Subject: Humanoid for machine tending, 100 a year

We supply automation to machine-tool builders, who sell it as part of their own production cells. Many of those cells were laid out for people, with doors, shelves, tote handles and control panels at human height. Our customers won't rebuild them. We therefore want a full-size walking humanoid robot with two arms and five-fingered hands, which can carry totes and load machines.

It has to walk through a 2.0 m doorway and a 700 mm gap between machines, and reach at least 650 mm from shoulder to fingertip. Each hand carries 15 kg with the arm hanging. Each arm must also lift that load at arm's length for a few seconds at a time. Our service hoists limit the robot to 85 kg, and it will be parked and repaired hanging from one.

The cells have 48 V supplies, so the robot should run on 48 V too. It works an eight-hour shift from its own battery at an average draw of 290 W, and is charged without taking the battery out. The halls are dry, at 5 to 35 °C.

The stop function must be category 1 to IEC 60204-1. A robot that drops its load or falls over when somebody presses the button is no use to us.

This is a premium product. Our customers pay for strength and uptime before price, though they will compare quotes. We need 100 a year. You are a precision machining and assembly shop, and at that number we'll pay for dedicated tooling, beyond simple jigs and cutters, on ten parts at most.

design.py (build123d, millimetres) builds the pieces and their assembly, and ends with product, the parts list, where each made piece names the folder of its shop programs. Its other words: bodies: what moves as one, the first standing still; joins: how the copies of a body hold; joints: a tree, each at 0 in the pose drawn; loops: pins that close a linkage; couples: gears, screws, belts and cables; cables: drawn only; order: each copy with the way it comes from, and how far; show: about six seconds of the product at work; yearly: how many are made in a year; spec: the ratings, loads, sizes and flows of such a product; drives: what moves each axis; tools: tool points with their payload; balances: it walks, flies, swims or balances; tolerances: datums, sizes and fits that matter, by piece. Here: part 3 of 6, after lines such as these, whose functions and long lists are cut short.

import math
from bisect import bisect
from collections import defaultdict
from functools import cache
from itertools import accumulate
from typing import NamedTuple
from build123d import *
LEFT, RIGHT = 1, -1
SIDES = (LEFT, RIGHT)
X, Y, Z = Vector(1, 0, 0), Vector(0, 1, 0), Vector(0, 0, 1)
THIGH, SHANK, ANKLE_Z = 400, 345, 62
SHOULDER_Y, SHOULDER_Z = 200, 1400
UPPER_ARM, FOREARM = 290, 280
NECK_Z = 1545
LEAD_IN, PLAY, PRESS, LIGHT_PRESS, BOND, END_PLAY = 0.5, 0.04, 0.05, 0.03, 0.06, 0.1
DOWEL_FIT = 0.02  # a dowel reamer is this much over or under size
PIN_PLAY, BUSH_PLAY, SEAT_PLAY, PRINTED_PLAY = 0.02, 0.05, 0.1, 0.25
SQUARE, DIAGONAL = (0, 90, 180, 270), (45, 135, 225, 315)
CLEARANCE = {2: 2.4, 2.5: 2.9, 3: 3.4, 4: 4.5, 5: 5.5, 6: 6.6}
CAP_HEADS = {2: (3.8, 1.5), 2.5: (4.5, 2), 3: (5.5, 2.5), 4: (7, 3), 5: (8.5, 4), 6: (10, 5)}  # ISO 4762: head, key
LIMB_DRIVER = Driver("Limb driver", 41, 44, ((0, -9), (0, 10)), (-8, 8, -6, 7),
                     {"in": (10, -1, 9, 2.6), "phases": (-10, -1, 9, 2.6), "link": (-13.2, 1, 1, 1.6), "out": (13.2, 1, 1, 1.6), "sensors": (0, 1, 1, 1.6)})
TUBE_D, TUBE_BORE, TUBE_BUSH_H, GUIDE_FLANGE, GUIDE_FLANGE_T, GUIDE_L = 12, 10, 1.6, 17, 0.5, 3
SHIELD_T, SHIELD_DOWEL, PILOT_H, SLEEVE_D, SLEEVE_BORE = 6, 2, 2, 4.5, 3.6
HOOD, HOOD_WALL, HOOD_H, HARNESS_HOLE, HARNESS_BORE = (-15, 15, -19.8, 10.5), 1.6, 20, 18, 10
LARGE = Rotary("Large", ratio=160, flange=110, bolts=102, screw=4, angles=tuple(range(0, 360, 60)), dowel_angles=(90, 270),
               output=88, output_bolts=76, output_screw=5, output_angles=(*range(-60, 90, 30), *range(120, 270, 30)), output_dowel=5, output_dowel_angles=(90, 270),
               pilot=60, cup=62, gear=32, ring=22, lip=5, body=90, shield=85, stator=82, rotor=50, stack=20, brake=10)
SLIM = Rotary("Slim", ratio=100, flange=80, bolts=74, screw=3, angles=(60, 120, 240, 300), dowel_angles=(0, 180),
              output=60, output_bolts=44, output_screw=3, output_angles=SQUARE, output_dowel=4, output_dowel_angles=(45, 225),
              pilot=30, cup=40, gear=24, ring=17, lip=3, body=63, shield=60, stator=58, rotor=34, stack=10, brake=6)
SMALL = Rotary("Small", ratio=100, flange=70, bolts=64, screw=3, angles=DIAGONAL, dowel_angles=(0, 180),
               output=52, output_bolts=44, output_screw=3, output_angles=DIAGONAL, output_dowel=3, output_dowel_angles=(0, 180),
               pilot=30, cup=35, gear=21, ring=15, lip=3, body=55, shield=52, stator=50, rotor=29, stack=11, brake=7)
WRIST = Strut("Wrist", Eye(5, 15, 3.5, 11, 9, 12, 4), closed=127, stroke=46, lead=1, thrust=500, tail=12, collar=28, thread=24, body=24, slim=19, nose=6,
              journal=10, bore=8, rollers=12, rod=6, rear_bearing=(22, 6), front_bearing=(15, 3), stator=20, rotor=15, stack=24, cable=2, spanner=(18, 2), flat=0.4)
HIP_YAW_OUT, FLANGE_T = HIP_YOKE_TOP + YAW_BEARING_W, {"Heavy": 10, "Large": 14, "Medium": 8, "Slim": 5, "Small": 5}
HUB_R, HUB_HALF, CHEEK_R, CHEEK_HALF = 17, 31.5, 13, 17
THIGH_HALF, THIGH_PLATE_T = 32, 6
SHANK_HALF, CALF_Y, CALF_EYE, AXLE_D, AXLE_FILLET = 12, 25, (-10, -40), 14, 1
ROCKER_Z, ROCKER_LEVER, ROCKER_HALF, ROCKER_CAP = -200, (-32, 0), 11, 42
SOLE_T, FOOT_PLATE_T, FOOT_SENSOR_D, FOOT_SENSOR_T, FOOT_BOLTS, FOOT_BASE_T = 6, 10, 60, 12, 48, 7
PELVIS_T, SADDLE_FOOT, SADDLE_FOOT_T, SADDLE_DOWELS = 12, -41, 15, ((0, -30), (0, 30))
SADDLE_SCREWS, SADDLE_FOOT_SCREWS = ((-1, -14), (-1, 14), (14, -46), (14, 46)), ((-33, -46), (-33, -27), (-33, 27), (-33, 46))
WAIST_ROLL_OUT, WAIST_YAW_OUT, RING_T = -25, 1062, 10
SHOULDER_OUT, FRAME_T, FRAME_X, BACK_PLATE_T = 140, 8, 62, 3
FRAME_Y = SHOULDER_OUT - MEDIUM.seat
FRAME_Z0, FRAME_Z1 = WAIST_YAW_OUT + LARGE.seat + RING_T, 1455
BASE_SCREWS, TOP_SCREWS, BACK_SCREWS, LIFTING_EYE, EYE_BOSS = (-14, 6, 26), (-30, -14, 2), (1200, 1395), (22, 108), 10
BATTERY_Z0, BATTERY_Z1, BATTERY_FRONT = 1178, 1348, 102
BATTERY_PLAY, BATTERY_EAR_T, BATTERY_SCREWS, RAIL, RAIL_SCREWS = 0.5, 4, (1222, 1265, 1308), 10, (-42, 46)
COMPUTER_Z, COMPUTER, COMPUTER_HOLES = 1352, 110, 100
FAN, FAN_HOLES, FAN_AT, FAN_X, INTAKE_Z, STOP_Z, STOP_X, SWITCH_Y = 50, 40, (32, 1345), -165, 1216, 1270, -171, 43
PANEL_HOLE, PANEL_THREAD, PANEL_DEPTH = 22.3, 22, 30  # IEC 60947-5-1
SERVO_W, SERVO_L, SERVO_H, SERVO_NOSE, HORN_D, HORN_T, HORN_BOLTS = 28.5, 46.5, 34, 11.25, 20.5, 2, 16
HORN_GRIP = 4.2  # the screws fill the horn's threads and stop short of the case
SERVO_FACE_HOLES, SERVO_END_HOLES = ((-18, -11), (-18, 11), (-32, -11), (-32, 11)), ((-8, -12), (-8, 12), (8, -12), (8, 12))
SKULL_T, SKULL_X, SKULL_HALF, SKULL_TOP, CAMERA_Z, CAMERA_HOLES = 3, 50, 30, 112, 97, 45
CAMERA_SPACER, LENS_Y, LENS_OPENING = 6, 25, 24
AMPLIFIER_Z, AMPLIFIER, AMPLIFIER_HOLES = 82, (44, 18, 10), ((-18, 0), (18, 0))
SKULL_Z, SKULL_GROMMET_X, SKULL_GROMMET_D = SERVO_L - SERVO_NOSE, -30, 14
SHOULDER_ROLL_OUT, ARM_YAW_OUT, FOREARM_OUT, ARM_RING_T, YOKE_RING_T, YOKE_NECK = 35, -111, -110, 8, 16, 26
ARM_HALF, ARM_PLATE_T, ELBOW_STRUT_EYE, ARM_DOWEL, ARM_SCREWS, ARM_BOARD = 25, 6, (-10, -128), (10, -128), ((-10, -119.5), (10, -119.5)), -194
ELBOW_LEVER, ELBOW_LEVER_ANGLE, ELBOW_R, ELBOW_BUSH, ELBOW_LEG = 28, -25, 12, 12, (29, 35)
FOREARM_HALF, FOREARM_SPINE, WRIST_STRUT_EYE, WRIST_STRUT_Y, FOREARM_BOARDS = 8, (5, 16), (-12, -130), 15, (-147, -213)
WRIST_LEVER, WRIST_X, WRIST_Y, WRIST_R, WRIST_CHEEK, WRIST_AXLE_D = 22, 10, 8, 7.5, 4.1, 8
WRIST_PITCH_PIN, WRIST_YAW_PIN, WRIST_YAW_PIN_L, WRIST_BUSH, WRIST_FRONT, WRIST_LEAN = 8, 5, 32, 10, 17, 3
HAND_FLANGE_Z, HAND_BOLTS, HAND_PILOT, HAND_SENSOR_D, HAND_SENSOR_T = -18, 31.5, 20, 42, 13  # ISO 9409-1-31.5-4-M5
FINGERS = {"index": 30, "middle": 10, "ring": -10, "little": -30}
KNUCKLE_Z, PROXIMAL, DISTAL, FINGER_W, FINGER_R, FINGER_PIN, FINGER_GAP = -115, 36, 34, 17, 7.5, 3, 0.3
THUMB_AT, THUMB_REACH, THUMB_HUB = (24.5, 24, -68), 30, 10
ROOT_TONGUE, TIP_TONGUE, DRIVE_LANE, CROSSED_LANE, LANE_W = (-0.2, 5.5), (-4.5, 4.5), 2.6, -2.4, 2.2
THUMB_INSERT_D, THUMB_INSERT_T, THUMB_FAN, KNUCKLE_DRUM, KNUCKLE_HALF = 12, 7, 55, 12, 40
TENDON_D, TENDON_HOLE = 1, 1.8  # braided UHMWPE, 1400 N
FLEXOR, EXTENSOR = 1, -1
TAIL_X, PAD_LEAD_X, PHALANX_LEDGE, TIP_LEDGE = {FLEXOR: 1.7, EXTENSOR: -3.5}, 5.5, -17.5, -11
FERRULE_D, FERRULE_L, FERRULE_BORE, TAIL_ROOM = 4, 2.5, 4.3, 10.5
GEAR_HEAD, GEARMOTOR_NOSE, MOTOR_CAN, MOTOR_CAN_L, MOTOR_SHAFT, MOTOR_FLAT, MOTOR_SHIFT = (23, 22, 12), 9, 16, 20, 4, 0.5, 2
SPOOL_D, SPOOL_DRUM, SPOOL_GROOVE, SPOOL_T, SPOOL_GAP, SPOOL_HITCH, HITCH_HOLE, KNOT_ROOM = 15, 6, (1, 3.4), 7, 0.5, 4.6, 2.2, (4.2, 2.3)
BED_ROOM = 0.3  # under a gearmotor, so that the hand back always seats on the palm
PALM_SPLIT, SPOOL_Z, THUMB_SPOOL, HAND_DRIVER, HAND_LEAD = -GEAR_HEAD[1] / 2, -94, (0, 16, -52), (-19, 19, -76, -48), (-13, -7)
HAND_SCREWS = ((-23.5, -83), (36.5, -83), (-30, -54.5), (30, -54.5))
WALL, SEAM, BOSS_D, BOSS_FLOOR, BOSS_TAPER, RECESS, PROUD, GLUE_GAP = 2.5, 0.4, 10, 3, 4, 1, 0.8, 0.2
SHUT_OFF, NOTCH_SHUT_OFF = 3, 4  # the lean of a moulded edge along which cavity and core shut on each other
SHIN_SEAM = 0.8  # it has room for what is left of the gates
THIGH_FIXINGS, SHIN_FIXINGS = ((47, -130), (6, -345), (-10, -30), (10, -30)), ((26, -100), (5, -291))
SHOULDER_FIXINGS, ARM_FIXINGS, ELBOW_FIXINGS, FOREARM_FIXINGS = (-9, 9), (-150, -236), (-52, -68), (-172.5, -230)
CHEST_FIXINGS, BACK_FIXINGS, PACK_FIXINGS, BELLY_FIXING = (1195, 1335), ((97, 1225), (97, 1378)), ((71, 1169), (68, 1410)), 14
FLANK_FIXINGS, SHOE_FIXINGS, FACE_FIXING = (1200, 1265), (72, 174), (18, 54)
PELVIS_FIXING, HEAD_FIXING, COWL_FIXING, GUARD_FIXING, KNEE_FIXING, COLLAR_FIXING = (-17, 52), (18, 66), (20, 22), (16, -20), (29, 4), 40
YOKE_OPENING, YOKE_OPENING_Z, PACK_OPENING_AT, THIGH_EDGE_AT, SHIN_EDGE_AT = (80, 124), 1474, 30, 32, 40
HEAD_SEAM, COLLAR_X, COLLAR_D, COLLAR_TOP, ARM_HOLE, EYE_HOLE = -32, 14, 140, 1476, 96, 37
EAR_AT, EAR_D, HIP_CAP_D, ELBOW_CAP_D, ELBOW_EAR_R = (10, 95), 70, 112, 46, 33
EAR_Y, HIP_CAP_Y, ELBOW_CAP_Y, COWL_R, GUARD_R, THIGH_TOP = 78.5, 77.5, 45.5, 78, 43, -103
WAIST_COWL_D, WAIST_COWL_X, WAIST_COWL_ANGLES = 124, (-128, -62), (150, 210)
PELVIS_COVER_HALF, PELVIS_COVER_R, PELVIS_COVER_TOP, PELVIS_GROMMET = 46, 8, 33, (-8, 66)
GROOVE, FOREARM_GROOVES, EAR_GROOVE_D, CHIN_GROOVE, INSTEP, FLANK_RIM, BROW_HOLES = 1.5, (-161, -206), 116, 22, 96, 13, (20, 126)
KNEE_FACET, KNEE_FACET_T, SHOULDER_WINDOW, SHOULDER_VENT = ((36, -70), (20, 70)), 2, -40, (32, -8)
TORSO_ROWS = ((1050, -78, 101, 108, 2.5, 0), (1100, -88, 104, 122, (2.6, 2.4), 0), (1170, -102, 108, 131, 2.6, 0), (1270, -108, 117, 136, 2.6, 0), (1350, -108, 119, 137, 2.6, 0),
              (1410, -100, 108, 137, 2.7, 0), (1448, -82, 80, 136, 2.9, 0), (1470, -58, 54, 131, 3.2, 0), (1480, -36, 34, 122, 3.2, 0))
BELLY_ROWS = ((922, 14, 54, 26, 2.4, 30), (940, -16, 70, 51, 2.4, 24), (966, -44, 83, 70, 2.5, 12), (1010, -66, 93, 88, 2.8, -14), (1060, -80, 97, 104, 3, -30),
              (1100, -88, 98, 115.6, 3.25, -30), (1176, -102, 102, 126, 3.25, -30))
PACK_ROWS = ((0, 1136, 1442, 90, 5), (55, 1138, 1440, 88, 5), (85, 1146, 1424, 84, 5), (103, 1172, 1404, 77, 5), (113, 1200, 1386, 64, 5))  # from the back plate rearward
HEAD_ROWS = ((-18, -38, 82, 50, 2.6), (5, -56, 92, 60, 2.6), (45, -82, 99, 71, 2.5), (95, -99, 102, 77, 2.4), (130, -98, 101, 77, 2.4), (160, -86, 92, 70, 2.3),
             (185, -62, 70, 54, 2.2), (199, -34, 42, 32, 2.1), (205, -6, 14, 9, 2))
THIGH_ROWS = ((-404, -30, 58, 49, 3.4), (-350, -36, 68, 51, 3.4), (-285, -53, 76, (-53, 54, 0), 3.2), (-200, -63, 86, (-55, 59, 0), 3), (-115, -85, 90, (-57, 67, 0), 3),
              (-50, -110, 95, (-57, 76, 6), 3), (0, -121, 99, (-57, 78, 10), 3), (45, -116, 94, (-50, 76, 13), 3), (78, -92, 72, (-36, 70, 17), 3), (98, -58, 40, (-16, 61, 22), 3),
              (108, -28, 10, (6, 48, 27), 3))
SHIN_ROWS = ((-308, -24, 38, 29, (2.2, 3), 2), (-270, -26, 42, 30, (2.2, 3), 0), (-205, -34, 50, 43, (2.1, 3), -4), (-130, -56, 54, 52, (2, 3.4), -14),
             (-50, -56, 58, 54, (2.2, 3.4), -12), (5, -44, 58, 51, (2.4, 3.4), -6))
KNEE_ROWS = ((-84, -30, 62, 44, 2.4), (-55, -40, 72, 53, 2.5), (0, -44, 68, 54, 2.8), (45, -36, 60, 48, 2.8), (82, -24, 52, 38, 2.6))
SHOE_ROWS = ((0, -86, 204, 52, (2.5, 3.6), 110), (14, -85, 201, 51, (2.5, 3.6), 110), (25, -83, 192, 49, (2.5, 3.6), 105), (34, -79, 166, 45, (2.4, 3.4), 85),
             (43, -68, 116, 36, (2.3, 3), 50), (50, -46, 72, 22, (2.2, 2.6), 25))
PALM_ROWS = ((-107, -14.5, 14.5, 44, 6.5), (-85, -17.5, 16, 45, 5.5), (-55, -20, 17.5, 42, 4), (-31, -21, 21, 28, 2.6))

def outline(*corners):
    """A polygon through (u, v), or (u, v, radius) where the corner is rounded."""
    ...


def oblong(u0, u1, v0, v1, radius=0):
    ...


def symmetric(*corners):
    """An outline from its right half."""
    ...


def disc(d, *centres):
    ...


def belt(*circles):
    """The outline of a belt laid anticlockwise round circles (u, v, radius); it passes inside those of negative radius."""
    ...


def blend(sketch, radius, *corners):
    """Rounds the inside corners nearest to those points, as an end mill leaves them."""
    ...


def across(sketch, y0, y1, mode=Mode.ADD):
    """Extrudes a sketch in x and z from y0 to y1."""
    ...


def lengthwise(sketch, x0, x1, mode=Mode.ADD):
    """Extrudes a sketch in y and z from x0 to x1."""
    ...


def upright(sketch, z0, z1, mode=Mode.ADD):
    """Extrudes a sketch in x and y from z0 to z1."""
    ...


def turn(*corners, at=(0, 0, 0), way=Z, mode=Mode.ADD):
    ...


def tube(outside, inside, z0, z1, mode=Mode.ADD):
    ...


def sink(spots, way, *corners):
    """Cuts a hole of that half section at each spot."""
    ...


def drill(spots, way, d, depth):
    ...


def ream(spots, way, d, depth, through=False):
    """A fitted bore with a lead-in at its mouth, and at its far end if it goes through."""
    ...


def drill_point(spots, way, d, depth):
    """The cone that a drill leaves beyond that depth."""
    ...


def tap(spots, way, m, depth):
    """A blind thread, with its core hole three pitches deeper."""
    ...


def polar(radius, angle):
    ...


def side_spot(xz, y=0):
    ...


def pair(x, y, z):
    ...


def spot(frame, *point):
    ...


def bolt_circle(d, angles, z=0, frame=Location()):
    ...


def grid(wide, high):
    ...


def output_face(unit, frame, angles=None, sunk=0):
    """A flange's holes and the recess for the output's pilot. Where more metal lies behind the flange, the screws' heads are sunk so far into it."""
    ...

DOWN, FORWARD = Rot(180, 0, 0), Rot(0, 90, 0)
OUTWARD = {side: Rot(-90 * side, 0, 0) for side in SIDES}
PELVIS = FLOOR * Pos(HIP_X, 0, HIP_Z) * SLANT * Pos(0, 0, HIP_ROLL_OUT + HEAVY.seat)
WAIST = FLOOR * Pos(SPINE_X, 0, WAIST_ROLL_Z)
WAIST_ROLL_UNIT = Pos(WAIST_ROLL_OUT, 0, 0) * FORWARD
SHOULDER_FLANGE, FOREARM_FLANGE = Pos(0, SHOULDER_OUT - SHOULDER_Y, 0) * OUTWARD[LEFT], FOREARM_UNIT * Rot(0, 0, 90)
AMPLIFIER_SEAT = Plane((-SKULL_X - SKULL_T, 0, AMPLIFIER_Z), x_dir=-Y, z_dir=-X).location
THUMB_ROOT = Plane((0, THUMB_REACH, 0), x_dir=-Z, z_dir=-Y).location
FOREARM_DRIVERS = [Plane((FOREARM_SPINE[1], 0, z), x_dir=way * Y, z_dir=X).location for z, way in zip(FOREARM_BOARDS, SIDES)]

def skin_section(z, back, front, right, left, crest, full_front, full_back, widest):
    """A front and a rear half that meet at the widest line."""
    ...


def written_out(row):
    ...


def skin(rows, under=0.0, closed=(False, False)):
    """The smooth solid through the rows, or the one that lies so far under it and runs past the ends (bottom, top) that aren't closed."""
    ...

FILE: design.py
def make_forearm_frame():
    under, (back, front), slot = FOREARM_OUT - FLANGE_T["Small"], FOREARM_SPINE, WRIST_Y + END_PLAY
    fork, boss, root = WRIST_Y + WRIST_CHEEK, WRIST_STRUT_Y - WRIST.eye.slot, 23 - FOREARM
    behind, before = WRIST_LEAN - WRIST_R, WRIST_LEAN + WRIST_R
    with BuildPart() as frame:
        upright(disc(SMALL.output), under, FOREARM_OUT)
        across(outline((-19, under), (-19, -137, 6), (back, -137, 4.5), (back, -226, 20), (behind, -250, 10), (behind, root), (before, root),
                       (before, -250, 6.5), (front, -238, 10), (front, under)), -FOREARM_HALF, FOREARM_HALF)
        across(belt((0, -FOREARM, WRIST_R), (WRIST_LEAN, root, WRIST_R)), -fork, fork)
        lengthwise(oblong(-slot, slot, -FOREARM - 20, 19 - FOREARM, 4.5), -20, 20, Mode.SUBTRACT)
        output_face(SMALL, FOREARM_FLANGE)
        across(oblong(-4, 7, -130, under, 4.5), -FOREARM_HALF, FOREARM_HALF, Mode.SUBTRACT)  # cable window
        drill([(0, 0, under)], -Z, TUBE_D + 1, 5)
        across(disc(8, WRIST_STRUT_EYE), -boss, boss)
        ream([side_spot(WRIST_STRUT_EYE, -boss)], Y, WRIST.eye.pin, 2 * boss, through=True)
        ream([(0, -fork, -FOREARM)], Y, WRIST_BUSH, 2 * fork, through=True)
        drill([((back + front) / 2, -FOREARM_HALF, z) for z in FOREARM_FIXINGS], Y, 3, 2 * FOREARM_HALF)
        tap([hole for at in FOREARM_DRIVERS for hole in LIMB_DRIVER.screws(at)], -X, 2.5, 6.5)
    return frame.part


def make_wrist_bracket():
    top, inner, half = HAND_FLANGE_Z + 5, WRIST_X + END_PLAY, 5.5
    with BuildPart() as bracket:
        upright(blend(disc(HAND_SENSOR_D) + oblong(-25, 0, -half, half), 5.5, (-20, half), (-20, -half)), HAND_FLANGE_Z, top)
        across(outline((WRIST_FRONT, top), (WRIST_FRONT, 6.5, 4), (-WRIST_LEVER - 6.5, 6.5, 6), (-WRIST_LEVER - 6.5, -5, 5), (-25, HAND_FLANGE_Z)), -half, half)
        across(oblong(-inner, inner, -11.5, 20), -half, half, Mode.SUBTRACT)
        ream([(WRIST_FRONT, 0, 0)], -X, WRIST_YAW_PIN - DOWEL_FIT, WRIST_YAW_PIN_L)
        drill_point([(WRIST_FRONT, 0, 0)], -X, WRIST_YAW_PIN - 0.2, WRIST_YAW_PIN_L)
        ream([(-WRIST_LEVER, -half, 0)], Y, WRIST_AXLE_D, 2 * half, through=True)
        ream([(0, 0, HAND_FLANGE_Z)], Z, HAND_PILOT, PILOT_H + 0.3)
        drill(bolt_circle(HAND_BOLTS, DIAGONAL, top), -Z, CLEARANCE[5], 5)
    return bracket.part


def make_wrist_sensor():
    with BuildPart() as sensor:
        turn((0, PILOT_H), (HAND_PILOT - PLAY, PILOT_H, LEAD_IN), (HAND_PILOT - PLAY, 0), (HAND_SENSOR_D, 0), (HAND_SENSOR_D, -HAND_SENSOR_T), (0, -HAND_SENSOR_T))
        drill(bolt_circle(HAND_BOLTS, DIAGONAL), -Z, 5, 9)
        drill(bolt_circle(HAND_BOLTS, SQUARE), -Z, 3.2, HAND_SENSOR_T)
        drill(bolt_circle(HAND_BOLTS, SQUARE), -Z, 6, HAND_SENSOR_T - 4)
    return sensor.part


# ---------------------------------------------------------------- Neck

def make_servo_case():
    with BuildPart() as case:
        upright(oblong(-SKULL_Z, SERVO_NOSE, -SERVO_W / 2, SERVO_W / 2, 2), -SERVO_H, 0)
        drill([(0, 0, 0)], -Z, 8.1, SERVO_H)
        drill([(*at, 0) for at in SERVO_FACE_HOLES], -Z, 2.5, 5)
        drill([(-SKULL_Z, y, z - SERVO_H / 2) for y, z in SERVO_END_HOLES], X, 2.5, 4)
    return case.part


def make_servo_horn():
    """The horn and the idler on the far side of the case."""
    with BuildPart() as horn:
        turn((0, HORN_T), (HORN_D, HORN_T), (HORN_D, 0.1), (8, 0.1), (8, -SERVO_H / 2), (0, -SERVO_H / 2))
        drill(bolt_circle(HORN_BOLTS, SQUARE, HORN_T), -Z, 2, HORN_T)
        mirror(about=Plane.XY.offset(-SERVO_H / 2))
    return horn.part


def make_neck_yoke():
    foot, inner = FRAME_Z1 + HORN_T - NECK_Z, SERVO_H / 2 + HORN_T
    outer = inner + HORN_GRIP
    with BuildPart() as yoke:
        upright(disc(26), foot, -32)
        across(oblong(-13, 13, -32, 0) + disc(26), -outer, outer)
        across(oblong(-20, 20, -24, 20), -inner, inner, Mode.SUBTRACT)
        drill([(0, 0, -24)], -Z, 21, -24 - foot - HORN_GRIP)
        drill(bolt_circle(HORN_BOLTS, SQUARE, foot), Z, CLEARANCE[2], HORN_GRIP)
        drill(bolt_circle(HORN_BOLTS, SQUARE, -outer, OUTWARD[LEFT]), Y, CLEARANCE[2], 2 * outer)
    return yoke.part


def make_skull_bracket():
    """A bent U on the nodding servo; it carries the camera, the amplifier and both head shells."""
    outer, t = SKULL_X + SKULL_T, SKULL_T
    with BuildPart() as bracket:
        across(symmetric((outer, SKULL_Z, 2 * t), (outer, SKULL_TOP), (SKULL_X, SKULL_TOP), (SKULL_X, SKULL_Z + t, t)), -SKULL_HALF, SKULL_HALF)
        drill([(*at, SKULL_Z) for at in SERVO_END_HOLES], Z, CLEARANCE[2.5], t)
        drill([(SKULL_GROMMET_X, 0, SKULL_Z)], Z, SKULL_GROMMET_D, t)
        drill(pair(-outer, *HEAD_FIXING) + [spot(AMPLIFIER_SEAT, *at, 0) for at in AMPLIFIER_HOLES], X, 3, t)
        for at in (FACE_FIXING, (CAMERA_HOLES / 2, CAMERA_Z)):
            drill(pair(SKULL_X, *at), X, CLEARANCE[3], t)
            drill(pair(-outer, *at), X, 7, t)  # for the screwdriver
    return bracket.part


def make_panel_grommet(d, bore, panel):
    with BuildPart() as grommet:
        turn((bore, -1.5), (d, -1.5), (d + 1.5, 0), (d, 0), (d, panel), (d + 3, panel), (d + 3, panel + 1.5, LEAD_IN), (bore, panel + 1.5))
    return grommet.part


# ---------------------------------------------------------------- Bought electrics

def make_battery():
    """Its 117 cells of size 21700 stand in two layers of 60 places, 22.5 apart, with the protection board over them.
    Its two ears stop on the side plates' front edges and brace them; a grip is sunk into its top."""
    half, ears = FRAME_Y - FRAME_T - BATTERY_PLAY, (BATTERY_SCREWS[0] - 8, BATTERY_SCREWS[-1] + 8)
    with BuildPart() as battery:
        upright(Rot(0, 0, -90) * symmetric((half, 2 - FRAME_X, 4), (half, FRAME_X - 5), (half - 3, FRAME_X - 1), (half - 3, 80, 12), (48, BATTERY_FRONT, 30)), BATTERY_Z0, BATTERY_Z1)
        lengthwise(oblong(-FRAME_Y, FRAME_Y, *ears, 4), FRAME_X, FRAME_X + BATTERY_EAR_T)
        drill([at for z in BATTERY_SCREWS for at in pair(FRAME_X, FRAME_Y - FRAME_T / 2, z)], X, CLEARANCE[4], BATTERY_EAR_T)
        upright(oblong(BATTERY_FRONT - 34, BATTERY_FRONT - 10, -45, 45, 8), BATTERY_Z1 - 15, BATTERY_Z1, Mode.SUBTRACT)
    return battery.part


def make_flanged_box(wide, high, deep, holes):
    """A boxed unit on a flange 3 thick, with M3 clearance holes beside the box."""
    with BuildPart() as box:
        upright(oblong(-wide / 2, wide / 2, -high / 2, high / 2, 3), 0, 3)
        upright(oblong(9 - wide / 2, wide / 2 - 9, -high / 2, high / 2, 3), 3, deep)
        drill([(*at, 0) for at in holes], Z, CLEARANCE[3], 3)
    return box.part


def make_computer():
    with BuildPart() as computer:
        add(make_flanged_box(COMPUTER, COMPUTER, 62, grid(COMPUTER_HOLES, COMPUTER_HOLES)))
        with BuildSketch(Plane.XY.offset(62)):
            with GridLocations(10, 0, 8, 1):
                Rectangle(6, COMPUTER)
        extrude(amount=-22, mode=Mode.SUBTRACT)
    return computer.part


def make_fan():
    with BuildPart() as fan:
        upright(oblong(-FAN / 2, FAN / 2, -FAN / 2, FAN / 2, 4), 0, 10)
        tube(FAN - 3, 22, 0, 10, Mode.SUBTRACT)
        with BuildSketch(Plane.XY.offset(2)):
            with PolarLocations(17, 7):
                Rectangle(15, 3)
        extrude(amount=6)
        with GridLocations(FAN_HOLES, FAN_HOLES, 2, 2):
            Hole(1.6)
    return fan.part


def make_panel_unit(*front):
    """A button or socket for a panel hole, by the half section of its front; the panel's face is at 0."""
    with BuildPart() as unit:
        turn((0, -PANEL_DEPTH), (PANEL_THREAD, -PANEL_DEPTH), (PANEL_THREAD, 0), *front)
    return unit.part


def make_stop_button():
    return make_panel_unit((29, 0), (29, 5), (20, 5), (20, 11), (38, 11), (38, 20, 4), (0, 20))


def make_main_switch():
    return make_panel_unit((25, 0), (25, 2, 1), (18, 2), (18, 1.5), (0, 1.5))


def make_charging_socket():
    return make_panel_unit((27, 0), (27, 3, 1), (17, 3), (17, -12), (0, -12))


def make_camera():
    with BuildPart() as camera:
        lengthwise(oblong(-45, 45, -12.5, 12.5, 12), 0, 25)
        drill([(0, side * CAMERA_HOLES / 2, 0) for side in SIDES], X, 3, 6)
        drill(pair(25, LENS_Y, 0), -X, 11, 1)
    return camera.part


def make_lifting_eye():
    """DIN 580 M10."""
    with BuildPart() as eye:
        turn((0, -17), (10, -17), (10, 0), (25, 0), (25, 5), (14, 9), (0, 9))
        with Locations(Pos(0, 0, 23) * FORWARD):
            Torus(17.5, 5)
    return eye.part


def make_speaker():
    with BuildPart() as speaker:
        turn((0, 0), (28, 0), (28, -3), (16, -4), (16, -7), (0, -7))
    return speaker.part


# ---------------------------------------------------------------- Hands

def handed(part, side):
    """A piece drawn for the left side, or its mirror image for the right."""
    return part if side == LEFT else mirror(part, Plane.XZ)


def d_shaft(play=0.0):
    return disc(MOTOR_SHAFT + play) - oblong((MOTOR_SHAFT + play) / 2 - MOTOR_FLAT, MOTOR_SHAFT, -MOTOR_SHAFT, MOTOR_SHAFT)


def gearmotor_body(play=0.0):
    """The worm gear head and the motor's can, or the pocket that they lie in."""
    long, wide, high = GEAR_HEAD
    with BuildPart() as body:
        upright(oblong(GEARMOTOR_NOSE - long - play, GEARMOTOR_NOSE + play, -wide / 2 - play, wide / 2 + play), -high - play, play)
        lengthwise(disc(MOTOR_CAN - 0.2 + 2 * play, (0, MOTOR_CAN / 2 - high)), GEARMOTOR_NOSE - long - MOTOR_CAN_L - play, GEARMOTOR_NOSE - long)
    return body.part


def make_gearmotor_case():
    with BuildPart() as case:
        add(gearmotor_body())
        drill([(0, 0, 0)], -Z, MOTOR_SHAFT + 0.1, 9)
    return case.part


def make_gearmotor_shaft():
    with BuildPart() as shaft:
        upright(disc(MOTOR_SHAFT), -8.9, 0.3)
        upright(d_shaft(), 0.3, 7.2)
    return shaft.part


def make_spool():
    """The tendon's middle is doubled, led from the groove through the outer flange, and knotted and potted in the counterbore; one half is wound each way."""
    inner, outer = SPOOL_GROOVE
    with BuildPart() as spool:
        turn((0, 0), (SPOOL_D, 0), (SPOOL_D, inner), (SPOOL_DRUM, inner), (SPOOL_DRUM, outer), (SPOOL_D, outer), (SPOOL_D, SPOOL_T), (0, SPOOL_T))
        upright(d_shaft(BOND), 0, SPOOL_T, Mode.SUBTRACT)
        drill([(SPOOL_HITCH, 0, SPOOL_T)], -Z, HITCH_HOLE, SPOOL_T - outer)
        for cut in (drill, drill_point):
            cut([(SPOOL_HITCH, 0, SPOOL_T)], -Z, *KNOT_ROOM)
    return spool.part


def make_thumb_insert():
    with BuildPart() as insert:
        turn((0, 0), (THUMB_INSERT_D, 0, LEAD_IN), (THUMB_INSERT_D, THUMB_INSERT_T), (0, THUMB_INSERT_T))
        upright(d_shaft(BOND), 0, THUMB_INSERT_T, Mode.SUBTRACT)
    return insert.part


def finger_motor_seat(y):
    return Plane((0, y + MOTOR_SHIFT, SPOOL_Z), x_dir=-Z, z_dir=Y).location


def thumb_motor_seat(at, side):
    return Plane((at[0], side * at[1], at[2]), x_dir=side * Y, z_dir=-Z).location


def motor_bed():
    """The room of a gearmotor and its spool, open toward +y."""
    (long, wide, high), can, room = GEAR_HEAD, MOTOR_CAN / 2, SPOOL_D / 2 + 0.7
    with BuildPart() as bed:
        upright(oblong(GEARMOTOR_NOSE - long - END_PLAY, GEARMOTOR_NOSE + END_PLAY, -wide / 2 - BED_ROOM, wide / 2 + END_PLAY), -high - END_PLAY, END_PLAY)
        lengthwise(belt((-END_PLAY, can - high, can + END_PLAY), (wide, can - high, can + END_PLAY)), GEARMOTOR_NOSE - long - MOTOR_CAN_L - END_PLAY, GEARMOTOR_NOSE - long + END_PLAY)
        upright(oblong(-room, GEARMOTOR_NOSE + END_PLAY, -room, wide), 0, 2 * SPOOL_GAP + SPOOL_T)
    return bed.part


def knuckle_fork():
    """What is cut from a palm or thumb base for a finger: the slot for its tongue, and beside it the groove round the fixed drum.
    The ferrule on the middle of the crossed tendon lies in the pocket on that drum, and the tongue keeps it there."""
    left, right, r = ROOT_TONGUE[1] + FINGER_GAP, ROOT_TONGUE[0] - FINGER_GAP, (KNUCKLE_DRUM + TENDON_D) / 2
    with BuildPart() as fork:
        across(oblong(-10, 10, -10, FINGER_R + 1), right, left)
        across(oblong(-10, 10, -10, FINGER_R + 1) - disc(KNUCKLE_DRUM), CROSSED_LANE - LANE_W / 2, CROSSED_LANE + LANE_W / 2)
        lengthwise(belt((CROSSED_LANE, r, FERRULE_BORE / 2), (0, r, FERRULE_BORE / 2)), -FERRULE_L / 2, FERRULE_L / 2)
    return fork.part


def thumb_side():
    """The left palm with what it has for thumb and wrist."""
    (x, y, z), top, (_, spool_y, spool_z), (long, wide, tall) = THUMB_AT, PALM_ROWS[-1][0], THUMB_SPOOL, GEAR_HEAD
    low, high, tail = z - THUMB_HUB - FINGER_GAP, z + THUMB_HUB + FINGER_GAP, y + GEARMOTOR_NOSE - long - MOTOR_CAN_L
    can_z = high + tall - MOTOR_CAN / 2
    with BuildPart() as ball_of_thumb:
        upright(oblong(8, x + 13.5, tail - WALL, y + GEARMOTOR_NOSE), high, high + tall + 3.5)
        fillet(ball_of_thumb.edges().group_by(Axis.Z)[-1] + ball_of_thumb.edges().filter_by(Axis.Z).group_by(Axis.Y)[0], 3)
        across(belt((x, can_z, MOTOR_CAN / 2 + 2), (10, can_z, MOTOR_CAN / 2 + 2)), tail - 1.5, y + GEARMOTOR_NOSE - long)
    with BuildPart() as palm:
        add(skin(PALM_ROWS))
        across(oblong(-30, PALM_SPLIT, KNUCKLE_Z, spool_z + tall + 0.5), -50, 50, Mode.SUBTRACT)
        upright(disc(2 * THUMB_HUB + 1, (x, y)) + oblong(x - THUMB_HUB - FINGER_GAP, 40, y + GEARMOTOR_NOSE - long, 60), low, high, Mode.SUBTRACT)
        add(ball_of_thumb.part)
        upright(belt((x, y, 3.8), (10, y, 10)), low - 7, low)
        add(thumb_motor_seat(THUMB_SPOOL, LEFT) * mirror(motor_bed(), Plane.XZ, mode=Mode.PRIVATE), mode=Mode.SUBTRACT)
        add(thumb_motor_seat((x, y, high), LEFT) * gearmotor_body(END_PLAY), mode=Mode.SUBTRACT)
        across(oblong(x - wide / 2 - END_PLAY, x + wide / 2 + END_PLAY, high - END_PLAY, high + tall + END_PLAY), y, 60, Mode.SUBTRACT)
        across(outline((PALM_SPLIT, spool_z), (PALM_SPLIT, z - 2), (x, z - 2), (x, z + 3), (12.2, z + 3), (12.2, spool_z)), spool_y - 5, spool_y + 5, Mode.SUBTRACT)  # for the thumb's tendon
        ream([(x, y, low - 7)], Z, FINGER_PIN - PRESS, 7)
        drill(bolt_circle(HAND_BOLTS, SQUARE, top), -Z, 4, 7)
        # for the leads
        upright(belt((0, 0, 3), (*HAND_LEAD, 2.5)), spool_z + tall, top, Mode.SUBTRACT)
        drill([(PALM_SPLIT, 0, high)], X, 5, x - PALM_SPLIT)
    return palm.part


def make_palm(side):
    """Each motor with a spool lies in a bed of its own, and the hand back holds it there. The fingers are the same in both hands."""
    with BuildPart() as palm:
        add(handed(thumb_side(), side))
        across(disc(2 * FINGER_R, (0, KNUCKLE_Z)) + oblong(-FINGER_R, FINGER_R, KNUCKLE_Z, SPOOL_Z), -KNUCKLE_HALF, KNUCKLE_HALF)
        for y in FINGERS.values():
            add([finger_motor_seat(y) * motor_bed(), Pos(0, y, KNUCKLE_Z) * knuckle_fork()], mode=Mode.SUBTRACT)
            upright(oblong(-7, 8.2, y + 1.5, y + 5.5, 1), KNUCKLE_Z, SPOOL_Z, Mode.SUBTRACT)  # for the tendon
            lengthwise(oblong(y, y + MOTOR_SHIFT + 2, SPOOL_Z, HAND_DRIVER[2]), PALM_SPLIT, PALM_SPLIT + WALL, Mode.SUBTRACT)  # for the tactile pad's lead
        lengthwise(oblong(-32, 28, HAND_DRIVER[2] - 4, -62), PALM_SPLIT, PALM_SPLIT + WALL, Mode.SUBTRACT)  # for the motors' leads
        drill([(0, -KNUCKLE_HALF, KNUCKLE_Z)], Y, FINGER_PIN + PRINTED_PLAY, 2 * KNUCKLE_HALF)
        drill([(PALM_SPLIT, *at) for at in HAND_SCREWS], X, 1.75, 8)
    return palm.part


def make_hand_back():
    (right, left, foot, _), top = HAND_DRIVER, THUMB_SPOOL[2] + GEAR_HEAD[2] + 0.5 - SEAM
    with BuildPart() as back:
        add(skin(PALM_ROWS))
        across(oblong(-30, PALM_SPLIT, KNUCKLE_Z, top), -50, 50, Mode.INTERSECT)
        lengthwise(oblong(right - 2, left + 2, foot - 2, top - 6, 4) + oblong(-11, 11, foot, top), PALM_SPLIT - 4, PALM_SPLIT, Mode.SUBTRACT)
        drill([(PALM_SPLIT, *at) for at in HAND_SCREWS], -X, 2.5, 20)
        drill([(PALM_SPLIT - 2.5, *at) for at in HAND_SCREWS], -X, 4.8, 20)
    return back.part


def knuckle(tongue, lane, ledge):
    """Cuts a phalanx's root to a tongue that runs on its pin. A tendon's two tails leave its groove by flared holes, and their ferrules pull on the ledge beyond."""
    for edge, side in zip(tongue, (RIGHT, LEFT)):
        across(oblong(-10, 10, -FINGER_R - 1, 10), edge, side * FINGER_W, Mode.SUBTRACT)
    across(disc(2 * FINGER_R + 2) - disc(KNUCKLE_DRUM), lane - LANE_W / 2, lane + LANE_W / 2, Mode.SUBTRACT)
    end = TAIL_ROOM - ledge
    sink([(x, lane, 0) for x in TAIL_X.values()], -Z, (0, FINGER_R), (LANE_W - 0.1, FINGER_R), (TENDON_HOLE, FINGER_R + 2), (TENDON_HOLE, -ledge), (FERRULE_BORE, -ledge), (FERRULE_BORE, end), (0, end))
    drill([(0, -FINGER_W, 0)], Y, FINGER_PIN + PRINTED_PLAY, 2 * FINGER_W)


def make_proximal():
    with BuildPart() as phalanx:
        across(belt((0, 0, FINGER_R), (0, -PROXIMAL, FINGER_R)), -FINGER_W / 2, FINGER_W / 2)
        fillet(phalanx.edges().filter_by(Axis.Y, reverse=True), 2.5)
        knuckle(ROOT_TONGUE, DRIVE_LANE, PHALANX_LEDGE)
        across(oblong(-10, 10, -PROXIMAL - 10, FINGER_R + 1 - PROXIMAL), TIP_TONGUE[0] - FINGER_GAP, TIP_TONGUE[1] + FINGER_GAP, Mode.SUBTRACT)
        across(oblong(-5.2, 5.2, -PROXIMAL, 0), CROSSED_LANE - LANE_W / 2, CROSSED_LANE + LANE_W / 2, Mode.SUBTRACT)  # for the crossed tendon
        drill([(PAD_LEAD_X, DRIVE_LANE, -PROXIMAL)], Z, 1.5, PROXIMAL - 5)  # for the tactile pad's lead
        ream([(0, FINGER_W / 2, -PROXIMAL)], -Y, FINGER_PIN - PRESS, FINGER_W, through=True)
    return phalanx.part


def make_distal():
    """Its spring and ferrules go in by a window, which the tactile pad closes."""
    end = TIP_LEDGE - TAIL_ROOM
    with BuildPart() as phalanx:
        across(belt((0, 0, FINGER_R), (-0.5, -20, 7), (3, 4.5 - DISTAL, 4.5)), -FINGER_W / 2 + 0.5, FINGER_W / 2 - 0.5)
        fillet(phalanx.edges().filter_by(Axis.Y, reverse=True), 3.4)
        knuckle(TIP_TONGUE, CROSSED_LANE, TIP_LEDGE)
        lengthwise(oblong(TIP_TONGUE[0], 0.5, end, end + 7), TAIL_X[EXTENSOR], FINGER_R, Mode.SUBTRACT)
    return phalanx.part


def make_finger_pad():
    with BuildPart() as pad:
        lengthwise(oblong(-4.5, 4.5, -29, -13, 3), FINGER_R, FINGER_R + 1.2)
    return pad.part


def make_thumb_base():
    """The tendon crosses the swing axis, and comes in by a fan that is open to it all through the swing."""
    with BuildPart() as base:
        lengthwise(belt((2, 0, THUMB_HUB - 0.5), (THUMB_REACH, 0, FINGER_R)), -FINGER_W / 2, FINGER_W / 2)
        fillet(base.edges().filter_by(Axis.X, reverse=True), 2.5)
        upright(disc(2 * THUMB_HUB), -THUMB_HUB, THUMB_HUB)
        add(THUMB_ROOT * knuckle_fork(), mode=Mode.SUBTRACT)
        ream([(-FINGER_W / 2, THUMB_REACH, 0)], X, FINGER_PIN - PRESS, FINGER_W, through=True)
        drill([(0, 0, THUMB_HUB)], -Z, THUMB_INSERT_D + GLUE_GAP, THUMB_INSERT_T)
        drill([(0, 0, -THUMB_HUB)], Z, FINGER_PIN + PRINTED_PLAY, 6)
        u, v = polar(2 * THUMB_HUB, THUMB_FAN - 90)
        upright(outline((-2 - u, v), (2 + u, v), (2, 0, 4), (DRIVE_LANE + 2, THUMB_REACH - FINGER_R), (DRIVE_LANE - 2, THUMB_REACH - FINGER_R), (-2, 0, 4)), -2, 2, Mode.SUBTRACT)
    return base.part


def make_hand_driver():
    with BuildPart() as driver:
        lengthwise(oblong(*HAND_DRIVER, 2), PALM_SPLIT - 4, PALM_SPLIT)
    return driver.part


# ---------------------------------------------------------------- Covers

def hollow(rows, fixings, closed=(False, False), bulge=None, frame=Location(), wall=WALL, posts=()):
    """Hollows a skin and its bulge to the wall, with a counterbored boss on each fixing (spot on the frame, way out). Posts take a screw from inside."""
    with BuildPart() as room:
        add([frame * skin(rows, wall, closed)] + ([bulge] if bulge else []))
        for at, way in (*fixings, *posts):
            sink([at], way, (0, 0), (BOSS_D, 0), (BOSS_D + BOSS_TAPER, 150), (0, 150))
    add(room.part, mode=Mode.SUBTRACT)
    for at, way in fixings:
        sink([at], way, (0, -1), (CLEARANCE[3], -1), (CLEARANCE[3], BOSS_FLOOR), (6.5, BOSS_FLOOR), (6.5 + BOSS_TAPER, 150), (0, 150))
    for at, way in posts:
        drill([at], way, 2.3, 9)


def both_sides(spots, y):
    return [(side_spot(at, side * y), side * Y) for side in SIDES for at in spots]


def trimmed(cover, room):
    """A shell is the part of its cover that lies in a room; a mould parts where that room ends."""
    with BuildPart() as shell:
        add(cover)
        add(room, mode=Mode.INTERSECT)
    return shell.part


def leaning(height, angle=SHUT_OFF):
    """How far a shut-off of that height leans."""
    return height * math.tan(math.radians(angle))


def side_room(sketch, side, height=None, seam=SEAM):
    """A moulded shell's room widens from the seam, and has the sketch's outline at that height."""
    block = extrude(Plane.XZ.offset(-side * seam / 2) * sketch, 120, dir=side * Y)
    if height:
        draft(block.faces() - block.faces().filter_by(Plane.XZ), Plane(side * height * Y, z_dir=-side * Y), SHUT_OFF)


def recess(rows, patch):
    """Sinks the bed of a trim panel."""
    add(patch - skin(rows, RECESS, (False, True)), mode=Mode.SUBTRACT)


def make_panel(rows, patch, proud=PROUD, bed=RECESS):
    """A trim panel that follows the skin, glued onto it or into its bed."""
    with BuildPart() as panel:
        add(patch)
        add(skin(rows, -proud, (True, True)), mode=Mode.INTERSECT)
        add(skin(rows, bed - GLUE_GAP, (False, True)), mode=Mode.SUBTRACT)
    return panel.part


def make_flank_panel(side):
    """It bridges the seam of chest and back, and is screwed to the frame."""
    edge = outline((-30, 1184, 18), (40, 1184, 18), (30, 1284, 18), (-42, 1284, 18))
    with BuildPart() as panel:
        across(edge, 100, 160)
        add(skin(TORSO_ROWS, -3, (True, True)), mode=Mode.INTERSECT)
        add(patch(across, edge, 100, 160, -FLANK_RIM) - skin(TORSO_ROWS, -2, (True, True)), mode=Mode.SUBTRACT)
        hollow(TORSO_ROWS, FIXINGS["flank"][:2], (False, True), wall=-SEAM)
    return handed(panel.part, side)


def patch(direction, sketch, start, end, grow=0.0):
    with BuildPart() as prism:
        direction(offset(sketch, grow, mode=Mode.PRIVATE) if grow else sketch, start, end)
    return prism.part


def yoke_patch(front):
    """The yoke parts where chest and back do, so that each comes off by itself."""
    with BuildPart() as yoke:
        across(outline((-50, 1500), (-50, 1468), (-30, 1462, 20), (44, 1410, 40), (86, 1340, 20), (150, 1332), (150, 1500)), -125, 125)
        neck_holes()
        upright(oblong(SEAM, 160, -130, 130) if front else oblong(-60, 0, 0, 130), 1300, 1530, Mode.INTERSECT)
    return yoke.part


def breast_patch(grow=0.0):
    return patch(lengthwise, symmetric((66, 1183, 14), (82, 1304, 12)), 40, 150, grow)


def trim_patch(grow=0.0):
    return patch(lengthwise, symmetric((72, 1167, 4), (76, 1179, 3)), 40, 150, grow)


def visor_patch(grow=0.0):
    return patch(lengthwise, symmetric((36, 44, 14), (49, 96, 60), (46, 158, 24)), 30, 130, grow)


def make_visor():
    """The camera's two lenses look out through openings."""
    with BuildPart() as visor:
        add(make_panel(HEAD_ROWS, visor_patch()))
        drill(pair(60, LENS_Y, CAMERA_Z), X, LENS_OPENING, 60)
        drill(pair(60, *BROW_HOLES), X, 9, 60)
    return visor.part


def crest_patch(grow=0.0):
    return patch(upright, oblong(-26, 74, -32, 32, 14), 150, 230, grow)


def stripe_patch():
    return patch(lengthwise, belt((13, -262, 5), (24, -82, 8)), 40, 130)


def neck_holes(lean=0):
    """Round the collar and the lifting eyes; those of the chest run straight out to its seam."""
    for x, y, d in [(COLLAR_X, 0, COLLAR_D + 2), *pair(*LIFTING_EYE, EYE_HOLE)]:
        half, ahead = polar(d / 2, lean)
        mouth = half + (x + ahead - SEAM / 2) * ahead / half
        upright(disc(d, (x, y)) + outline((SEAM / 2, y - mouth), (x + ahead, y - half), (x + ahead, y + half), (SEAM / 2, y + mouth)), 1425, 1530, Mode.SUBTRACT)


def under_yoke(way, rise):
    """The top of chest (1) or back (-1) is open under the yoke panel."""
    end, half = way * YOKE_OPENING[0], YOKE_OPENING[1]
    with BuildPart() as opening:
        across(outline((0, YOKE_OPENING_Z), (end, YOKE_OPENING_Z + rise), (end, 1530), (0, 1530)), -180, 180)
        upright(outline((0, -half), (end, leaning(abs(end)) - half), (end, half - leaning(abs(end))), (0, half)), 1425, 1530, Mode.INTERSECT)
    return opening.part


REAR = -FRAME_X - BACK_PLATE_T

FIXINGS = {
    "chest": [(at, X) for z in CHEST_FIXINGS for at in pair(FRAME_X, FRAME_Y - FRAME_T / 2, z)],
    "back": [(at, -X) for y, z in BACK_FIXINGS for at in pair(REAR, y, z)],
    "flank": both_sides([(0, z) for z in FLANK_FIXINGS], FRAME_Y),
    "pack": [(at, -X) for y, z in PACK_FIXINGS for at in pair(REAR, y, z)],
    "belly": [(at, X) for at in pair(FRAME_X, BELLY_FIXING, FRAME_Z0 - RING_T / 2)],
    "collar": [(at, Z) for at in pair(0, COLLAR_FIXING, FRAME_Z1 + FRAME_T)],
    "pelvis": [(at, Z) for at in pair(*PELVIS_FIXING, PELVIS_T)],
    "waist": [(at, -X) for at in bolt_circle(LARGE.bolts, WAIST_COWL_ANGLES, -LARGE.seat - RING_T, WAIST_ROLL_UNIT)],
    "face": [(at, X) for at in pair(SKULL_X + SKULL_T, *FACE_FIXING)],
    "skull": [(at, -X) for at in pair(-SKULL_X - SKULL_T, *HEAD_FIXING)],
    "cowl": [(at, X) for at in pair(HUB_R, *COWL_FIXING)],
    "outer thigh": [(side_spot(at, THIGH_HALF + THIGH_PLATE_T), Y) for at in THIGH_FIXINGS],
    "inner thigh": [(side_spot(at, -THIGH_HALF - THIGH_PLATE_T), -Y) for at in THIGH_FIXINGS[:2]],
    "hip shield": [(side_spot(at, -THIGH_HALF - THIGH_PLATE_T), -Y) for at in THIGH_FIXINGS[2:]],
    "knee": both_sides([KNEE_FIXING], CHEEK_HALF),
    "shin": both_sides(SHIN_FIXINGS, SHANK_HALF),
    "shoe": [((x, 0, FOOT_PLATE_T), Z) for x in SHOE_FIXINGS],
    "shoulder": [((SHOULDER_ROLL_OUT + FLANGE_T["Medium"], y, ARM_YAW_OUT + SLIM.seat + ARM_RING_T / 2), X) for y in SHOULDER_FIXINGS],
    "arm": both_sides([(0, z) for z in ARM_FIXINGS], ARM_HALF + ARM_PLATE_T),
    "elbow": both_sides([(0, z) for z in ELBOW_FIXINGS], ELBOW_LEG[1]),
    "guard": [(at, -X) for at in pair(-ELBOW_R, *GUARD_FIXING)],
    "forearm": both_sides([(sum(FOREARM_SPINE) / 2, z) for z in FOREARM_FIXINGS], FOREARM_HALF),
}
PACK, PACK_X = Plane((REAR, 0, 0), x_dir=Z, z_dir=-X).location, REAR - PACK_ROWS[-1][0]


@cache
def torso_cover():
    with BuildPart() as cover:
        add(skin(TORSO_ROWS))
        hollow(TORSO_ROWS, FIXINGS["chest"] + FIXINGS["back"], (False, True))
        recess(TORSO_ROWS, breast_patch(SEAM))
        recess(TORSO_ROWS, trim_patch(SEAM))
    return cover.part


def side_holes():
    across(disc(ARM_HOLE, (0, SHOULDER_Z)) + disc(BOSS_D + 3, *[(0, z) for z in FLANK_FIXINGS]), -180, 180, Mode.SUBTRACT)


def chest_room():
    with BuildPart() as room:
        across(outline((SEAM, 1168), (58, 1158, 40), (90, 1092, 20), (160, 1088), (160, 1530), (SEAM, 1530)), -180, 180)
        side_holes()
        add(under_yoke(1, 4.5), mode=Mode.SUBTRACT)
        neck_holes(SHUT_OFF)
    return room.part


def pack_opening(depth):
    """The rim of the back's opening so far behind the back plate; where it meets the skin it has the size of the pack's foot."""
    (_, low, high, half, full), more = PACK_ROWS[0], leaning(PACK_OPENING_AT - depth)
    return skin_section(*written_out((depth, low - more, high + more, half + more, full)))


def back_room():
    with BuildPart() as room:
        across(outline((0, 1168), (-17, 1165, 12), (-20, 1064, 10), (-160, 1058), (-160, 1530), (0, 1530)), -180, 180)
        side_holes()
        upright(disc(COLLAR_D + 2, (COLLAR_X, 0)), 1425, 1530, Mode.SUBTRACT)
        add(under_yoke(-1, 6), mode=Mode.SUBTRACT)
        add(PACK * Solid.make_loft([pack_opening(0), pack_opening(100)]), mode=Mode.SUBTRACT)
    return room.part


def make_chest_cover():
    return trimmed(torso_cover(), chest_room())


def make_back_cover():
    return trimmed(torso_cover(), back_room())


def make_belly_cover():
    with BuildPart() as creases:
        across(oblong(-40, 150, 1058, 1063), -160, 160)
        for side in SIDES:
            lengthwise(outline((side * 29, 945), (side * 34, 945), (side * 67, 1060), (side * 62, 1060)), 50, 150)
    with BuildPart() as cover:
        add(skin(BELLY_ROWS))
        hollow(BELLY_ROWS, FIXINGS["belly"])
        recess(BELLY_ROWS, creases.part)
    return trimmed(cover.part, belly_room())


def belly_room():
    with BuildPart() as room:
        across(outline((-28, 1176), (-28, 1052, 10), (16, 1022, 30), (46, 926), (150, 922), (150, 1176)), -180, 180)
    return room.part


def fan_screws(x):
    return [(x, side * FAN_AT[0] + way * FAN_HOLES / 2, FAN_AT[1] + way * FAN_HOLES / 2) for side in SIDES for way in SIDES]


def pack_openings():
    """Vents, and the holes of stop button, main switch and charging socket."""
    with BuildPart() as openings:
        for side in SIDES:
            for z in (middle + 7 * row for middle in (FAN_AT[1], INTAKE_Z) for row in range(-2, 3)):
                extrude(Plane.YZ.offset(-160) * oblong(side * 11, side * 47, z - 3, z + 3, 2.5), 20, dir=-X, taper=SHUT_OFF)
        lengthwise(disc(PANEL_HOLE, (0, STOP_Z)), STOP_X, STOP_X + WALL)
        lengthwise(disc(PANEL_HOLE, (SWITCH_Y, STOP_Z), (-SWITCH_Y, STOP_Z)), PACK_X, PACK_X + WALL)
    return openings.part


def make_pack_cover():
    with BuildPart() as cover:
        add(PACK * skin(PACK_ROWS))
        hollow(PACK_ROWS, FIXINGS["pack"], (False, True), frame=PACK)
        # fan posts and the stop button's seat
        for at in fan_screws(FAN_X):
            turn((2.3, 0), (6, 0), (6.4, 11), (0, 11), (0, 8), (2.3, 8), at=at, way=-X)
        turn((0, -WALL), (49, -WALL), (51, 5), (0, 5), at=(STOP_X, 0, STOP_Z), way=-X)
        sink([(STOP_X, 0, STOP_Z)], -X, (0, 0), (44, 0), (47, 12), (0, 12))
        add(pack_openings(), mode=Mode.SUBTRACT)
    return cover.part


def pack_room():
    return patch(lengthwise, oblong(-150, 150, 1100, 1500), -220, REAR)


def make_collar():
    foot, top = FRAME_Z1 + FRAME_T, COLLAR_TOP
    with BuildPart() as collar:
        turn((0, top), (COLLAR_D, top, 5), (COLLAR_D, 1432), (COLLAR_D - 2 * WALL, 1432), (COLLAR_D - 2 * WALL, top - WALL, 3.5), (0, top - WALL), at=(COLLAR_X, 0, 0))
        across(oblong(-80, 40, 1420, foot + 1), -80, 80, Mode.SUBTRACT)
        spots = [at for at, _ in FIXINGS["collar"]]
        upright(disc(BOSS_D, *[at[:2] for at in spots]), foot, top - 1)
        sink(spots, Z, (0, 0), (CLEARANCE[3], 0), (CLEARANCE[3], BOSS_FLOOR), (6.5, BOSS_FLOOR), (6.5, 20), (0, 20))
        upright(belt((0, 0, 17), (-44, 0, 6)), foot, top, Mode.SUBTRACT)
    return collar.part


def make_pelvis_cover():
    """One closed hood over the pelvis board, its plugs and the window of the waist roll unit, against whose cap it stands."""
    waist, face, half = PELVIS.inverse() * WAIST, WAIST_ROLL_OUT - LARGE.length - SEAM, PELVIS_COVER_HALF
    peak, spots = spot(waist, face, 0, PELVIS_COVER_TOP), [at for at, _ in FIXINGS["pelvis"]]
    side_view = outline((peak.X - peak.Z, 0), (peak.X, peak.Z, 9), (22, 92, 30), (-46, 80, 26), (-46, 0))
    with BuildPart() as cover:
        for under, mode in ((0, Mode.ADD), (WALL, Mode.SUBTRACT)):
            with BuildPart(mode=mode) as block:
                add(patch(across, side_view, under - half, half - under, -under))
                split(bisect_by=Plane.XY.offset(PELVIS_T))
                fillet(block.edges().filter_by(Axis.Y, reverse=True).filter_by_position(Axis.Z, PELVIS_T + 1, 200), PELVIS_COVER_R - under)
        for x, y, _ in spots:
            upright(belt((x, y, BOSS_D / 2), (x, math.copysign(half + 3, y), BOSS_D / 2)), PELVIS_T, PELVIS_T + BOSS_FLOOR)
        drill(spots, Z, CLEARANCE[3], BOSS_FLOOR)
        drill([side_spot(PELVIS_GROMMET, -half)], Y, HARNESS_HOLE, 2 * half)
        drill([(*at, PELVIS_T) for at in SADDLE_SCREWS + SADDLE_FOOT_SCREWS], Z, CAP_HEADS[6][0] + 2 * SEAM, 6 + SEAM)
        window = symmetric((9, -62), (9, -32, 6), (22, -20, 6), (22, 16, 6), (5, 25, 3))  # open at its foot, so that it goes on over the harness
        add(waist * patch(lengthwise, window, face - WALL - 1, face + 1), mode=Mode.SUBTRACT)
    return cover.part


def make_waist_cowl():
    (rear, front), half, spots = WAIST_COWL_X, PELVIS_COVER_HALF + SEAM, [at for at, _ in FIXINGS["waist"]]
    with BuildPart() as cowl:
        lengthwise(disc(WAIST_COWL_D), rear, front)
        fillet(cowl.edges().sort_by(Axis.X)[0], 14)
        offset(amount=-WALL, openings=cowl.faces().sort_by(Axis.X)[-1])
        split(bisect_by=Plane.XY.offset(-4))
        lengthwise(symmetric((half, -5), (half, PELVIS_COVER_TOP, PELVIS_COVER_R)), rear, WAIST_ROLL_OUT - LARGE.length, Mode.SUBTRACT)  # it laps over the pelvis cover
        lengthwise(disc(BOSS_D, *[(at.Y, at.Z) for at in spots]), rear + 2.4, spots[0].X)
        sink(spots, -X, (0, 0), (CLEARANCE[3], 0), (CLEARANCE[3], BOSS_FLOOR), (6.5, BOSS_FLOOR), (6.5, 90), (0, 90))
    return cowl.part


@cache
def head_cover():
    with BuildPart() as cover:
        add(skin(HEAD_ROWS))
        across(disc(EAR_D + 4, EAR_AT), -EAR_Y, EAR_Y)
        hollow(HEAD_ROWS, FIXINGS["skull"], (False, True), posts=FIXINGS["face"])
        recess(HEAD_ROWS, patch(across, disc(EAR_GROOVE_D + GROOVE, EAR_AT) - disc(EAR_GROOVE_D - GROOVE, EAR_AT), -90, 90))
    return cover.part


def make_face_shell():
    with BuildPart() as cover:
        add(head_cover())
        split(bisect_by=Plane.YZ.offset(HEAD_SEAM + SEAM))
        upright(oblong(HEAD_SEAM, 0, -26, 26), -20, 0, Mode.SUBTRACT)  # it passes the neck yoke
        recess(HEAD_ROWS, visor_patch(SEAM))
        recess(HEAD_ROWS, crest_patch(SEAM))
        recess(HEAD_ROWS, patch(upright, oblong(30, 120, -90, 90), CHIN_GROOVE, CHIN_GROOVE + GROOVE))
        lengthwise(oblong(-44, 44, CAMERA_Z - 14, CAMERA_Z + 14, 12), 60, 130, Mode.SUBTRACT)
        across(disc(34.4, EAR_AT), -EAR_Y, EAR_Y, Mode.SUBTRACT)
    return cover.part


def make_skull_shell():
    with BuildPart() as cover:
        add(head_cover())
        split(bisect_by=Plane.YZ.offset(HEAD_SEAM), keep=Keep.BOTTOM)
    return cover.part


def make_ear():
    with BuildPart() as ear:
        turn((0, 0), (28.2, 0), (28.2, -4), (34, -4), (34, 0), (EAR_D, 0), (EAR_D, 4, 1.5), (EAR_D - 14, 4, 1), (EAR_D - 14, 1.5), (34, 1.5), (30, 4.5), (18, 4.5), (16, 3), (0, 3))
        drill(bolt_circle(9, range(0, 360, 60)), Z, 2, 3)
    return ear.part


def make_hip_cowl():
    with BuildPart() as cowl:
        turn((96, -30), (2 * COWL_R, -30, 6), (2 * COWL_R, 30, 6), (96, 30), (96, 30 - WALL), (2 * (COWL_R - WALL), 30 - WALL, 4.5),
             (2 * (COWL_R - WALL), WALL - 30, 4.5), (96, WALL - 30), way=Y)
        across(outline((0, -90), (90, -90), (90, 62), (50, 62), (50, 28), (0, 0)), -40, 40, Mode.INTERSECT)
        lengthwise(oblong(-11, 11, -100, 10, 8), -10, 90, Mode.SUBTRACT)
        spots = [at for at, _ in FIXINGS["cowl"]]
        lengthwise(disc(BOSS_D, *[at[1:] for at in spots]), HUB_R, COWL_R - 4.5)
        sink(spots, X, (0, 0), (CLEARANCE[3], 0), (CLEARANCE[3], BOSS_FLOOR), (6.5, BOSS_FLOOR), (6.5, 90), (0, 90))
    return cowl.part


@cache
def thigh_cover():
    with BuildPart() as bulge:
        turn((0, 60), (HIP_CAP_D + 22, 60), (HIP_CAP_D + 3, HIP_CAP_Y - WALL), (0, HIP_CAP_Y - WALL), way=Y)
    with BuildPart() as cover:
        add(skin(THIGH_ROWS))
        turn((0, 62), (HIP_CAP_D + 26, 62), (HIP_CAP_D + 4, HIP_CAP_Y + 2), (0, HIP_CAP_Y + 2), way=Y)
        hollow(THIGH_ROWS, FIXINGS["outer thigh"] + FIXINGS["inner thigh"], (False, True), bulge.part)
        drill([(0, HIP_CAP_Y, 0)], Y, HIP_CAP_D + SEAM, 5)
    return cover.part


def thigh_room(half):
    knee = -THIGH + 3
    with BuildPart() as room:
        side_room(outline((0, knee, 4), (160, knee + 190), (160, 140), (-160, 140), (-160, knee + 330)), half, THIGH_EDGE_AT)
        lengthwise(outline((-130, THIGH_TOP + 4), (2, THIGH_TOP), (18, -68, 20), (51, -52, 14), (51, 150), (-130, 150)), -170, 170, Mode.SUBTRACT)
        lengthwise(symmetric((15, knee), (15, knee + 96, 8), (0, knee + 97)), 30, 170, Mode.SUBTRACT)
    return room.part


def make_thigh_shell(side, half):
    """The left leg's left half is the outer one."""
    return handed(trimmed(thigh_cover(), thigh_room(half)), side)


def make_hip_shield(side):
    with BuildPart() as shield:
        across(belt((0, 0, 84), (-48, THIGH_TOP + 13, 10), (56, THIGH_TOP + 13, 10)), -56, -51)
        chamfer(shield.edges().group_by(Axis.Y)[0], 4)
        across(belt((0, 0, 79), (-48, THIGH_TOP + 13, 5), (56, THIGH_TOP + 13, 5)), WALL - 56, -51, Mode.SUBTRACT)
        spots = [at for at, _ in FIXINGS["hip shield"]]
        across(disc(BOSS_D, *THIGH_FIXINGS[2:]), -54, spots[0].Y)
        sink(spots, -Y, (0, 0), (CLEARANCE[3], 0), (CLEARANCE[3], BOSS_FLOOR), (6.5, BOSS_FLOOR), (6.5, 30), (0, 30))
    return handed(shield.part, side)


def make_hip_ring():
    with BuildPart() as ring:
        turn((HIP_CAP_D - 22, 0), (HIP_CAP_D, 0), (HIP_CAP_D, 4.5, 1.5), (HIP_CAP_D - 22, 4.5, 1.5))
    return ring.part


def make_round_cap(d, screws=()):
    with BuildPart() as cap:
        upright(disc(d), 0, 3)
        fillet(cap.edges().sort_by(Axis.Z)[-1], 1.5)
        for x, z in screws:
            drill([(z, x, 0)], Z, 3, 3)  # a key reaches the shell's screw through it
    return cap.part


def make_knee_cap():
    """A raised facet runs down its front."""
    with BuildPart() as facet:
        lengthwise(symmetric(*KNEE_FACET), 30, 90)
        add(skin(KNEE_ROWS, -KNEE_FACET_T), mode=Mode.INTERSECT)
    with BuildPart() as cap:
        add(skin(KNEE_ROWS))
        add(facet.part)
        hollow(KNEE_ROWS, FIXINGS["knee"])
        across(outline((3, 0, 2), (103, -100), (103, 108)), -90, 90, Mode.INTERSECT)
    return cap.part


@cache
def shin_cover():
    with BuildPart() as cover:
        add(skin(SHIN_ROWS))
        hollow(SHIN_ROWS, FIXINGS["shin"])
    return cover.part


def shin_room(side):
    end, notch = SHIN_ROWS[0][0], ROCKER_CAP + 5 + 2 * leaning(SHIN_EDGE_AT, NOTCH_SHUT_OFF)
    with BuildPart() as room:
        edge = outline((0, -1, 3), (100, -97), (100, end), (-10, end), (-10, -258, 20), (3, -228), (-14, -200), (-41, -150, 30), (-41, -76, 12))
        side_room(edge, side, SHIN_EDGE_AT, SHIN_SEAM)
        sink([(0, 0, ROCKER_Z)], side * Y, (0, 0), (notch, 0), (notch - 2 * leaning(150, NOTCH_SHUT_OFF), 150), (0, 150))
    return room.part


def make_shin_shell(side):
    return trimmed(shin_cover(), shin_room(side))


def shoe_mouth():
    return patch(across, outline((-100, 22), (30, 22, 20), (58, 62), (-100, 62)), -60, 60)


def make_shoe():
    with BuildPart() as shoe:
        add(skin(SHOE_ROWS))
        hollow(SHOE_ROWS, (), (False, True), posts=FIXINGS["shoe"])
        recess(SHOE_ROWS, patch(upright, oblong(INSTEP - 14, INSTEP + 8, -13, 13, 4) + oblong(INSTEP, INSTEP + GROOVE, -60, 60), 3, 60))
        add(shoe_mouth(), mode=Mode.SUBTRACT)
    return shoe.part
